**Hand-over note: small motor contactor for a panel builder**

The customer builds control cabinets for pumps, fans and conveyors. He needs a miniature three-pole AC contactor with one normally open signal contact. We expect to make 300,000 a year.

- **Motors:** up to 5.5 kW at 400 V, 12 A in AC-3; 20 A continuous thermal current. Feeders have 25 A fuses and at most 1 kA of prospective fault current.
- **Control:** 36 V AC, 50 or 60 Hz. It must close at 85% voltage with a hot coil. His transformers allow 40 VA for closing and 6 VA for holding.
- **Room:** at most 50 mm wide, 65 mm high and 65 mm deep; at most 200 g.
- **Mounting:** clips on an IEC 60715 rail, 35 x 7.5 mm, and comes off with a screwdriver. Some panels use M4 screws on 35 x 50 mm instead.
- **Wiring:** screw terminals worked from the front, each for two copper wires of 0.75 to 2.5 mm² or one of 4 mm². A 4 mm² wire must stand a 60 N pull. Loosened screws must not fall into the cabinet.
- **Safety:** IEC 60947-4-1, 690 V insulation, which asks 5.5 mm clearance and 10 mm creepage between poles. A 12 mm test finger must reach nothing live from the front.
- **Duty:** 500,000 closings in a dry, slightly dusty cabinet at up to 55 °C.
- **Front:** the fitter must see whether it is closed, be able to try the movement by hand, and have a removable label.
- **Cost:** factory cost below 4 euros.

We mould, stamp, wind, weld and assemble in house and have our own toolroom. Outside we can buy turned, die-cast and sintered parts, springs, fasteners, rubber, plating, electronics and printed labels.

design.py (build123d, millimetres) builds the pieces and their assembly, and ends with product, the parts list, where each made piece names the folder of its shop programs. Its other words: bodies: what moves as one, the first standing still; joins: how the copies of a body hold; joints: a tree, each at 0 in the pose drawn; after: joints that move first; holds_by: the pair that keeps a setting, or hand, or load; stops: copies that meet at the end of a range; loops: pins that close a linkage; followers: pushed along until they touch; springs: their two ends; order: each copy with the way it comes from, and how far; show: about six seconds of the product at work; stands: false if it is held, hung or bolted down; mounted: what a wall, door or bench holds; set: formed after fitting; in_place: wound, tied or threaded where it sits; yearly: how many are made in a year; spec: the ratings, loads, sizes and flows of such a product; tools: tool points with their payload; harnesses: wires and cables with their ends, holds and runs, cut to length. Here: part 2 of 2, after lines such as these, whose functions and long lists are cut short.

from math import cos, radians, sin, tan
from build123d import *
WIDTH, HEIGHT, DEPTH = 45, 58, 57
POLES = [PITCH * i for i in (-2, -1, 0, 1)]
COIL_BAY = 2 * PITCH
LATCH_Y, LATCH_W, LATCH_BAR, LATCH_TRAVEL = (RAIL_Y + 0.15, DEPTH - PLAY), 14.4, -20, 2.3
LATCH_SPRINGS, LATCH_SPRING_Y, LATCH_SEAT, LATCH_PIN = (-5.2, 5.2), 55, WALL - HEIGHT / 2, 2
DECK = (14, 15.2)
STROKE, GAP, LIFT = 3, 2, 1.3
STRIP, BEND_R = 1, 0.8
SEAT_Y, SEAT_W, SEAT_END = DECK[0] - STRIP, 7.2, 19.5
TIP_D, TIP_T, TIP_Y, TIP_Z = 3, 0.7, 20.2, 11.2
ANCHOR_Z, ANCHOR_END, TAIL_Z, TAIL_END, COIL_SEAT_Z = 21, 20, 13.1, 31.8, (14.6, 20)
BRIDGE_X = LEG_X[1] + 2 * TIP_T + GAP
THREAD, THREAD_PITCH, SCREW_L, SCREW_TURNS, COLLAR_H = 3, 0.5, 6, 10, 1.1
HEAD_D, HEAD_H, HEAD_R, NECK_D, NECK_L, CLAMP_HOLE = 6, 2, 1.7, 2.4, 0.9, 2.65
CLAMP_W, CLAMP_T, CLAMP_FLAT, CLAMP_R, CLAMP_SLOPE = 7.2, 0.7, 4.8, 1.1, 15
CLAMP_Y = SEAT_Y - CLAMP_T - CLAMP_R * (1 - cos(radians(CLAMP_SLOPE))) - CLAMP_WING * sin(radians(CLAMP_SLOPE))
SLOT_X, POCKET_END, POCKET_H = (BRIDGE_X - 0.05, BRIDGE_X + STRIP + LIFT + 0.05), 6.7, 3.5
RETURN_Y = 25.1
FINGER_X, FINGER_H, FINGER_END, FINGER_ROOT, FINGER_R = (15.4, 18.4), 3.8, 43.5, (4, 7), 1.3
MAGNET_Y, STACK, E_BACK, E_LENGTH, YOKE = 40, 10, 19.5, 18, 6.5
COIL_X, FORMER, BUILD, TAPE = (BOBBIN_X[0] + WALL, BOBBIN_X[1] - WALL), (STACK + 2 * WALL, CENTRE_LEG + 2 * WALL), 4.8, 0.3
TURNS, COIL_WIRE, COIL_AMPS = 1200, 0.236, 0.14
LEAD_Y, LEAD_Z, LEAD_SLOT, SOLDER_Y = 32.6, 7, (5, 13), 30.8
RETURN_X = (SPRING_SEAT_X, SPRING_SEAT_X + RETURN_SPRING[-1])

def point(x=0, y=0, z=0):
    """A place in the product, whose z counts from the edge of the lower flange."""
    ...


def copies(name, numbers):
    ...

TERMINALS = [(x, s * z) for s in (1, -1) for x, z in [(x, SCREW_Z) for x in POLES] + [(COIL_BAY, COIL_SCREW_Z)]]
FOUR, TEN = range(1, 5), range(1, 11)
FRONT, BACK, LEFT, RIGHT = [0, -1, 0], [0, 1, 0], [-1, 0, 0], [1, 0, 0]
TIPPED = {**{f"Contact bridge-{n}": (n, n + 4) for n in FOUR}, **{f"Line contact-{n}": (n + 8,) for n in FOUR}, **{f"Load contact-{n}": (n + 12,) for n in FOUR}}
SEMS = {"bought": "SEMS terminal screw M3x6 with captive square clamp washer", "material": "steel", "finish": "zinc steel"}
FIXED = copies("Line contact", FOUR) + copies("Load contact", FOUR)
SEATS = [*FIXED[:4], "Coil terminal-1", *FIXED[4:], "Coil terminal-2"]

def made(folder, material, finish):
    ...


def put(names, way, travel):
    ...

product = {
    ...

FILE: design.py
    "pieces": {
        "Base": made("base", "PA6-GF30 V0", "#38383a plastic"),
        "Contact housing": made("housing", "PA6-GF30 V0", "#38383a plastic"),
        "Front cover": made("cover", "PA6 V0", "#e2e0d5 plastic"),
        "Marker tag": made("marker_tag", "PA6 V0", "#e3dfc8 plastic"),
        "Rail latch": made("rail_latch", "PA6-GF30 V0", "#38383a plastic"),
        "Latch spring": made("latch_spring", "stainless steel 304", "stainless steel"),
        "Bobbin": made("bobbin", "PBT-GF30 V0", "#2f74c8 plastic"),
        "Winding": made("winding", "copper winding", "copper"),
        "Coil tape": made("coil_tape", "insulation winding", "#e8d27a plastic"),
        "Coil terminal": made("coil_terminal", "brass C260", "tin"),
        "Fixed core": made("fixed_core", "electrical steel M400-50A", "steel"),
        "Armature": made("armature", "electrical steel M400-50A", "steel"),
        "Rivet": {"bought": "RIVET 1.6x10"},  # named by its grip; 3 more of shank form the closing head
        "Shading ring": made("shading_ring", "copper ETP", "copper") | {"set": True},
        "Core cushion": made("cushion", "rubber NBR", "black rubber"),
        "Carrier": made("carrier", "PBT-GF30 V0", "#d6d2c8 plastic"),
        "Carrier cover": made("carrier_cover", "PBT-GF30 V0", "#38383a plastic"),
        "Return spring": made("return_spring", "spring steel", "steel"),
        "Contact bridge": made("bridge", "copper CuCr1Zr", "copper"),
        "Contact spring": made("contact_spring", "stainless steel 304", "stainless steel"),
        "Contact tip": made("contact_tip", "silver contact AgNi", "silver"),
        "Line contact": made("line_contact", "brass C260", "silver"),
        "Load contact": made("load_contact", "brass C260", "silver"),
        "Clamp plate": SEMS,
        "Terminal screw": SEMS | {"threads": [{"male": True, "d": THREAD, "pitch": THREAD_PITCH, "from": [0, 0, -NECK_L], "to": [0, 0, -SCREW_L]}]},
    },
    "bodies": {
        "case": ["Base-1"],
        "armature": ["Armature-1", *copies("Rivet", range(5, 9))],
        "carrier": ["Carrier-1", "Carrier cover-1"],
        **{f"bridge {n}": [f"Contact bridge-{n}", *copies("Contact tip", (n, n + 4))] for n in FOUR},
        "latch": ["Rail latch-1"],
        **{f"screw {n}": [f"Terminal screw-{n}"] for n in TEN},
        **{f"clamp {n}": [f"Clamp plate-{n}"] for n in TEN},
    },
    "joins": [
        ["Contact housing-1", "Base-1", "snap"], ["Front cover-1", "Contact housing-1", "snap"], ["Marker tag-1", "Front cover-1", "snap"],
        ["Rail latch-1", "Base-1", "snap"],  # its tooth snaps in and leaves it free to slide
        ["Winding-1", "Bobbin-1", "glue"], ["Coil tape-1", "Winding-1", "glue"],  # winding tension and varnish; self-adhesive tape
        ["Core cushion-1", "Fixed core-1", "glue"],  # self-adhesive
        ["Carrier cover-1", "Carrier-1", "weld"],  # ultrasonic
        *[[c, "Bobbin-1", "press"] for c in copies("Coil terminal", (1, 2))],
        *[[c, "Fixed core-1", "stake"] for c in copies("Shading ring", (1, 2))],
        *[[c, "Contact housing-1", "press"] for c in FIXED],
        *[[f"Contact tip-{n}", strip, "solder"] for strip, tips in TIPPED.items() for n in tips],  # resistance-brazed with silver filler
    ],
    "joints": [
        {"name": "magnet", "type": "slide", "on": "case", "moves": "armature", "at": point(0, MAGNET_Y), "axis": LEFT, "range": [0, STROKE]},
        {"name": "carrier", "type": "slide", "on": "case", "moves": "carrier", "at": point(0, TIP_Y), "axis": LEFT, "range": [0, STROKE]},
        *[{"name": f"overtravel {n}", "type": "slide", "on": "carrier", "moves": f"bridge {n}", "at": point(x + BRIDGE_X, TIP_Y), "axis": RIGHT, "range": [0, LIFT]}
          for n, x in zip(FOUR, POLES)],
        {"name": "latch", "type": "slide", "on": "case", "moves": "latch", "at": point(0, LATCH_SPRING_Y, LATCH_BAR), "axis": [0, 0, -1], "range": [0, LATCH_TRAVEL]},
        *[{"name": f"screw {n}", "type": "screw", "on": "case", "moves": f"screw {n}", "at": point(x, DECK[0], z), "axis": FRONT, "pitch": THREAD_PITCH,
           "range": [0, 360 * SCREW_TURNS], "holds_by": [f"Terminal screw-{n}", seat]} for n, (x, z), seat in zip(TEN, TERMINALS, SEATS)],
        *[{"name": f"clamp {n}", "type": "slide", "on": "case", "moves": f"clamp {n}", "at": point(x, CLAMP_Y, z), "axis": FRONT,
           "range": [0, THREAD_PITCH * SCREW_TURNS]} for n, (x, z) in zip(TEN, TERMINALS)],
    ],
    "stops": [
        {"joint": "magnet", "at": 0, "between": ["Armature-1", "Base-1"]},
        {"joint": "carrier", "at": 0, "between": ["Carrier-1", "Contact housing-1"]},
        {"joint": "magnet", "at": STROKE, "between": ["Armature-1", "Fixed core-1"]},
        *[{"joint": f"overtravel {n}", "at": end, "between": [f"Contact bridge-{n}", "Carrier-1"]} for n in FOUR for end in (0, LIFT)],
        *[{"joint": "latch", "at": end, "between": ["Rail latch-1", "Base-1"]} for end in (0, LATCH_TRAVEL)],
        *[{"joint": f"screw {n}", "at": 0, "between": [f"Clamp plate-{n}", seat]} for n, seat in zip(TEN, SEATS)],
        *[{"joint": f"screw {n}", "at": 360 * SCREW_TURNS, "between": [f"Terminal screw-{n}", "Front cover-1"]} for n in TEN],
    ],
    "loops": [
        {"between": ["armature", "carrier"], "at": point(sum(FINGER_X) / 2, MAGNET_Y), "axis": BACK},  # the finger in its slot
        # Each screw's neck turns in its plate, which is captive between head and thread
        *[{"between": [f"clamp {n}", f"screw {n}"], "at": point(x, CLAMP_Y + CLAMP_T / 2, z), "axis": FRONT} for n, (x, z) in zip(TEN, TERMINALS)],
    ],
    "followers": [{"joint": f"overtravel {n}", "between": copies("Contact tip", (n, n + 8)), "toward": -1} for n in FOUR],
    "springs": [
        {"copy": "Return spring-1", "from": ["case", point(RETURN_X[0], RETURN_Y)], "to": ["carrier", point(RETURN_X[1], RETURN_Y)]},
        *[{"copy": f"Contact spring-{n}", "from": [f"bridge {n}", point(x + BRIDGE_X + STRIP, TIP_Y)], "to": ["carrier", point(x + POCKET_END, TIP_Y)]}
          for n, x in zip(FOUR, POLES)],
        *[{"copy": f"Latch spring-{n}", "from": ["case", point(x, LATCH_SPRING_Y, LATCH_SEAT)], "to": ["latch", point(x, LATCH_SPRING_Y, LATCH_BAR)]}
          for n, x in zip((1, 2), LATCH_SPRINGS)],
    ],
    "harnesses": [{
        "name": f"Coil lead {net}", "after": "Winding-1",
        "ends": {"coil": {"on": "Winding-1", "by": "lead", "at": point(COIL_X[1], LEAD_Y, s * LEAD_Z), "out": RIGHT},
                 "tail": {"on": f"Coil terminal-{n}", "by": "solder", "at": point(COIL_BAY, SOLDER_Y, s * (TAIL_Z - STRIP / 2)), "out": [0, 0, -s]}},
        "runs": [["coil", 11.5, "tail"]],
        "wires": [[net, "coil.1", "tail.1", "0.05 mm2 PTFE yellow", COIL_AMPS]],
    } for net, n, s in (("A1", 1, 1), ("A2", 2, -1))],
    "order": [
        *[{"group": strip, "steps": [{"put": [strip]}, put(copies("Contact tip", tips), RIGHT if strip in FIXED else LEFT, 8)]} for strip, tips in TIPPED.items()],
        {"group": "core", "steps": [{"put": ["Fixed core-1"]}, put(copies("Rivet", FOUR), FRONT, 14), put(copies("Shading ring", (1, 2)), RIGHT, 4),
                                    put(["Core cushion-1"], LEFT, 4)]},
        {"group": "armature", "steps": [{"put": ["Armature-1"]}, put(copies("Rivet", range(5, 9)), FRONT, 14)]},
        {"group": "magnet", "steps": [
            {"put": ["Bobbin-1"]}, put(copies("Coil terminal", (1, 2)), FRONT, 24),
            {"put": ["Winding-1"], "in_place": "wound"}, {"put": ["Coil tape-1"], "in_place": "wound"},
            put(["@core"], LEFT, 24), put(["@armature"], RIGHT, 24)]},
        {"group": "carrier", "steps": [
            {"put": ["Carrier-1"]}, put(copies("@Contact bridge", FOUR), FRONT, 26), put(copies("Contact spring", FOUR), FRONT, 26),
            put(["Carrier cover-1"], FRONT, 20), put(["Return spring-1"], LEFT, 14)]},
        # The head lies open side up, so that spring and finger are seated in plain view before the base shuts it
        {"group": "head", "steps": [
            {"put": ["Contact housing-1"]}, put(["@" + c for c in FIXED], FRONT, 26), put(["@carrier"], BACK, 38), put(["@magnet"], BACK, 30)]},
        {"group": "latch", "steps": [{"put": ["Rail latch-1"]}, put(copies("Latch spring", (1, 2)), [0, 0, -1], 10)]},
        {"put": ["Base-1"]},
        {"put": ["@latch"], "path": [[0, 0, 13], [0, 8, 0]]},
        put(["@head"], FRONT, 32), put(copies("Terminal screw", TEN) + copies("Clamp plate", TEN), FRONT, 22),
        put(["Front cover-1"], FRONT, 20), put(["Marker tag-1"], FRONT, 8),
    ],
    "show": [{"move": {"latch": to}, "seconds": 0.6} for to in (LATCH_TRAVEL, 0)]
            + [{"move": {"magnet": to}, "seconds": seconds} for to in (STROKE, 0) for seconds in (0.4, 0.8)] * 2,
    "stands": False,
    "mounted": ["Base-1"],
    "spec": {
        "size": [WIDTH, DEPTH, HEIGHT], "grams": 173, "mates": [["Base-1", "DIN foot"]],
        "swap": {"pull": FRONT, "grip": "Contact housing-1", "release": "latch", "live": False, "tools": True},
        # Ratings of the poles; the fault current holds behind a 25 A fuse upstream, and IP20 from the front
        "volts": 400, "amps": 12, "hz": 50, "ka": 1, "bil_kv": 6, "watts_lost": 3, "cooling": "AN", "ip": 20,
        # The motor is the AC magnet: hot, at 85% of 36 V and 50 Hz, it pulls 3.4 N open and 11 N at contact touch
        "work": [{"drive": "magnet", "by": "motor", "out": "carrier", "travel": STROKE, "rated": 11}],
        "loads": [{"on": "Terminal screw-2", "newtons": 50, "way": BACK},  # a screwdriver's push
                  {"on": "Line contact-2", "newtons": 30, "way": FRONT, "at": point(POLES[1], SEAT_Y, SEAT_END)},  # a stiff wire bent forward
                  {"on": "Line contact-2", "newtons": 60, "way": [0, 0, 1]}],  # IEC 60947-1 pull on a 4 mm2 wire
    },
}
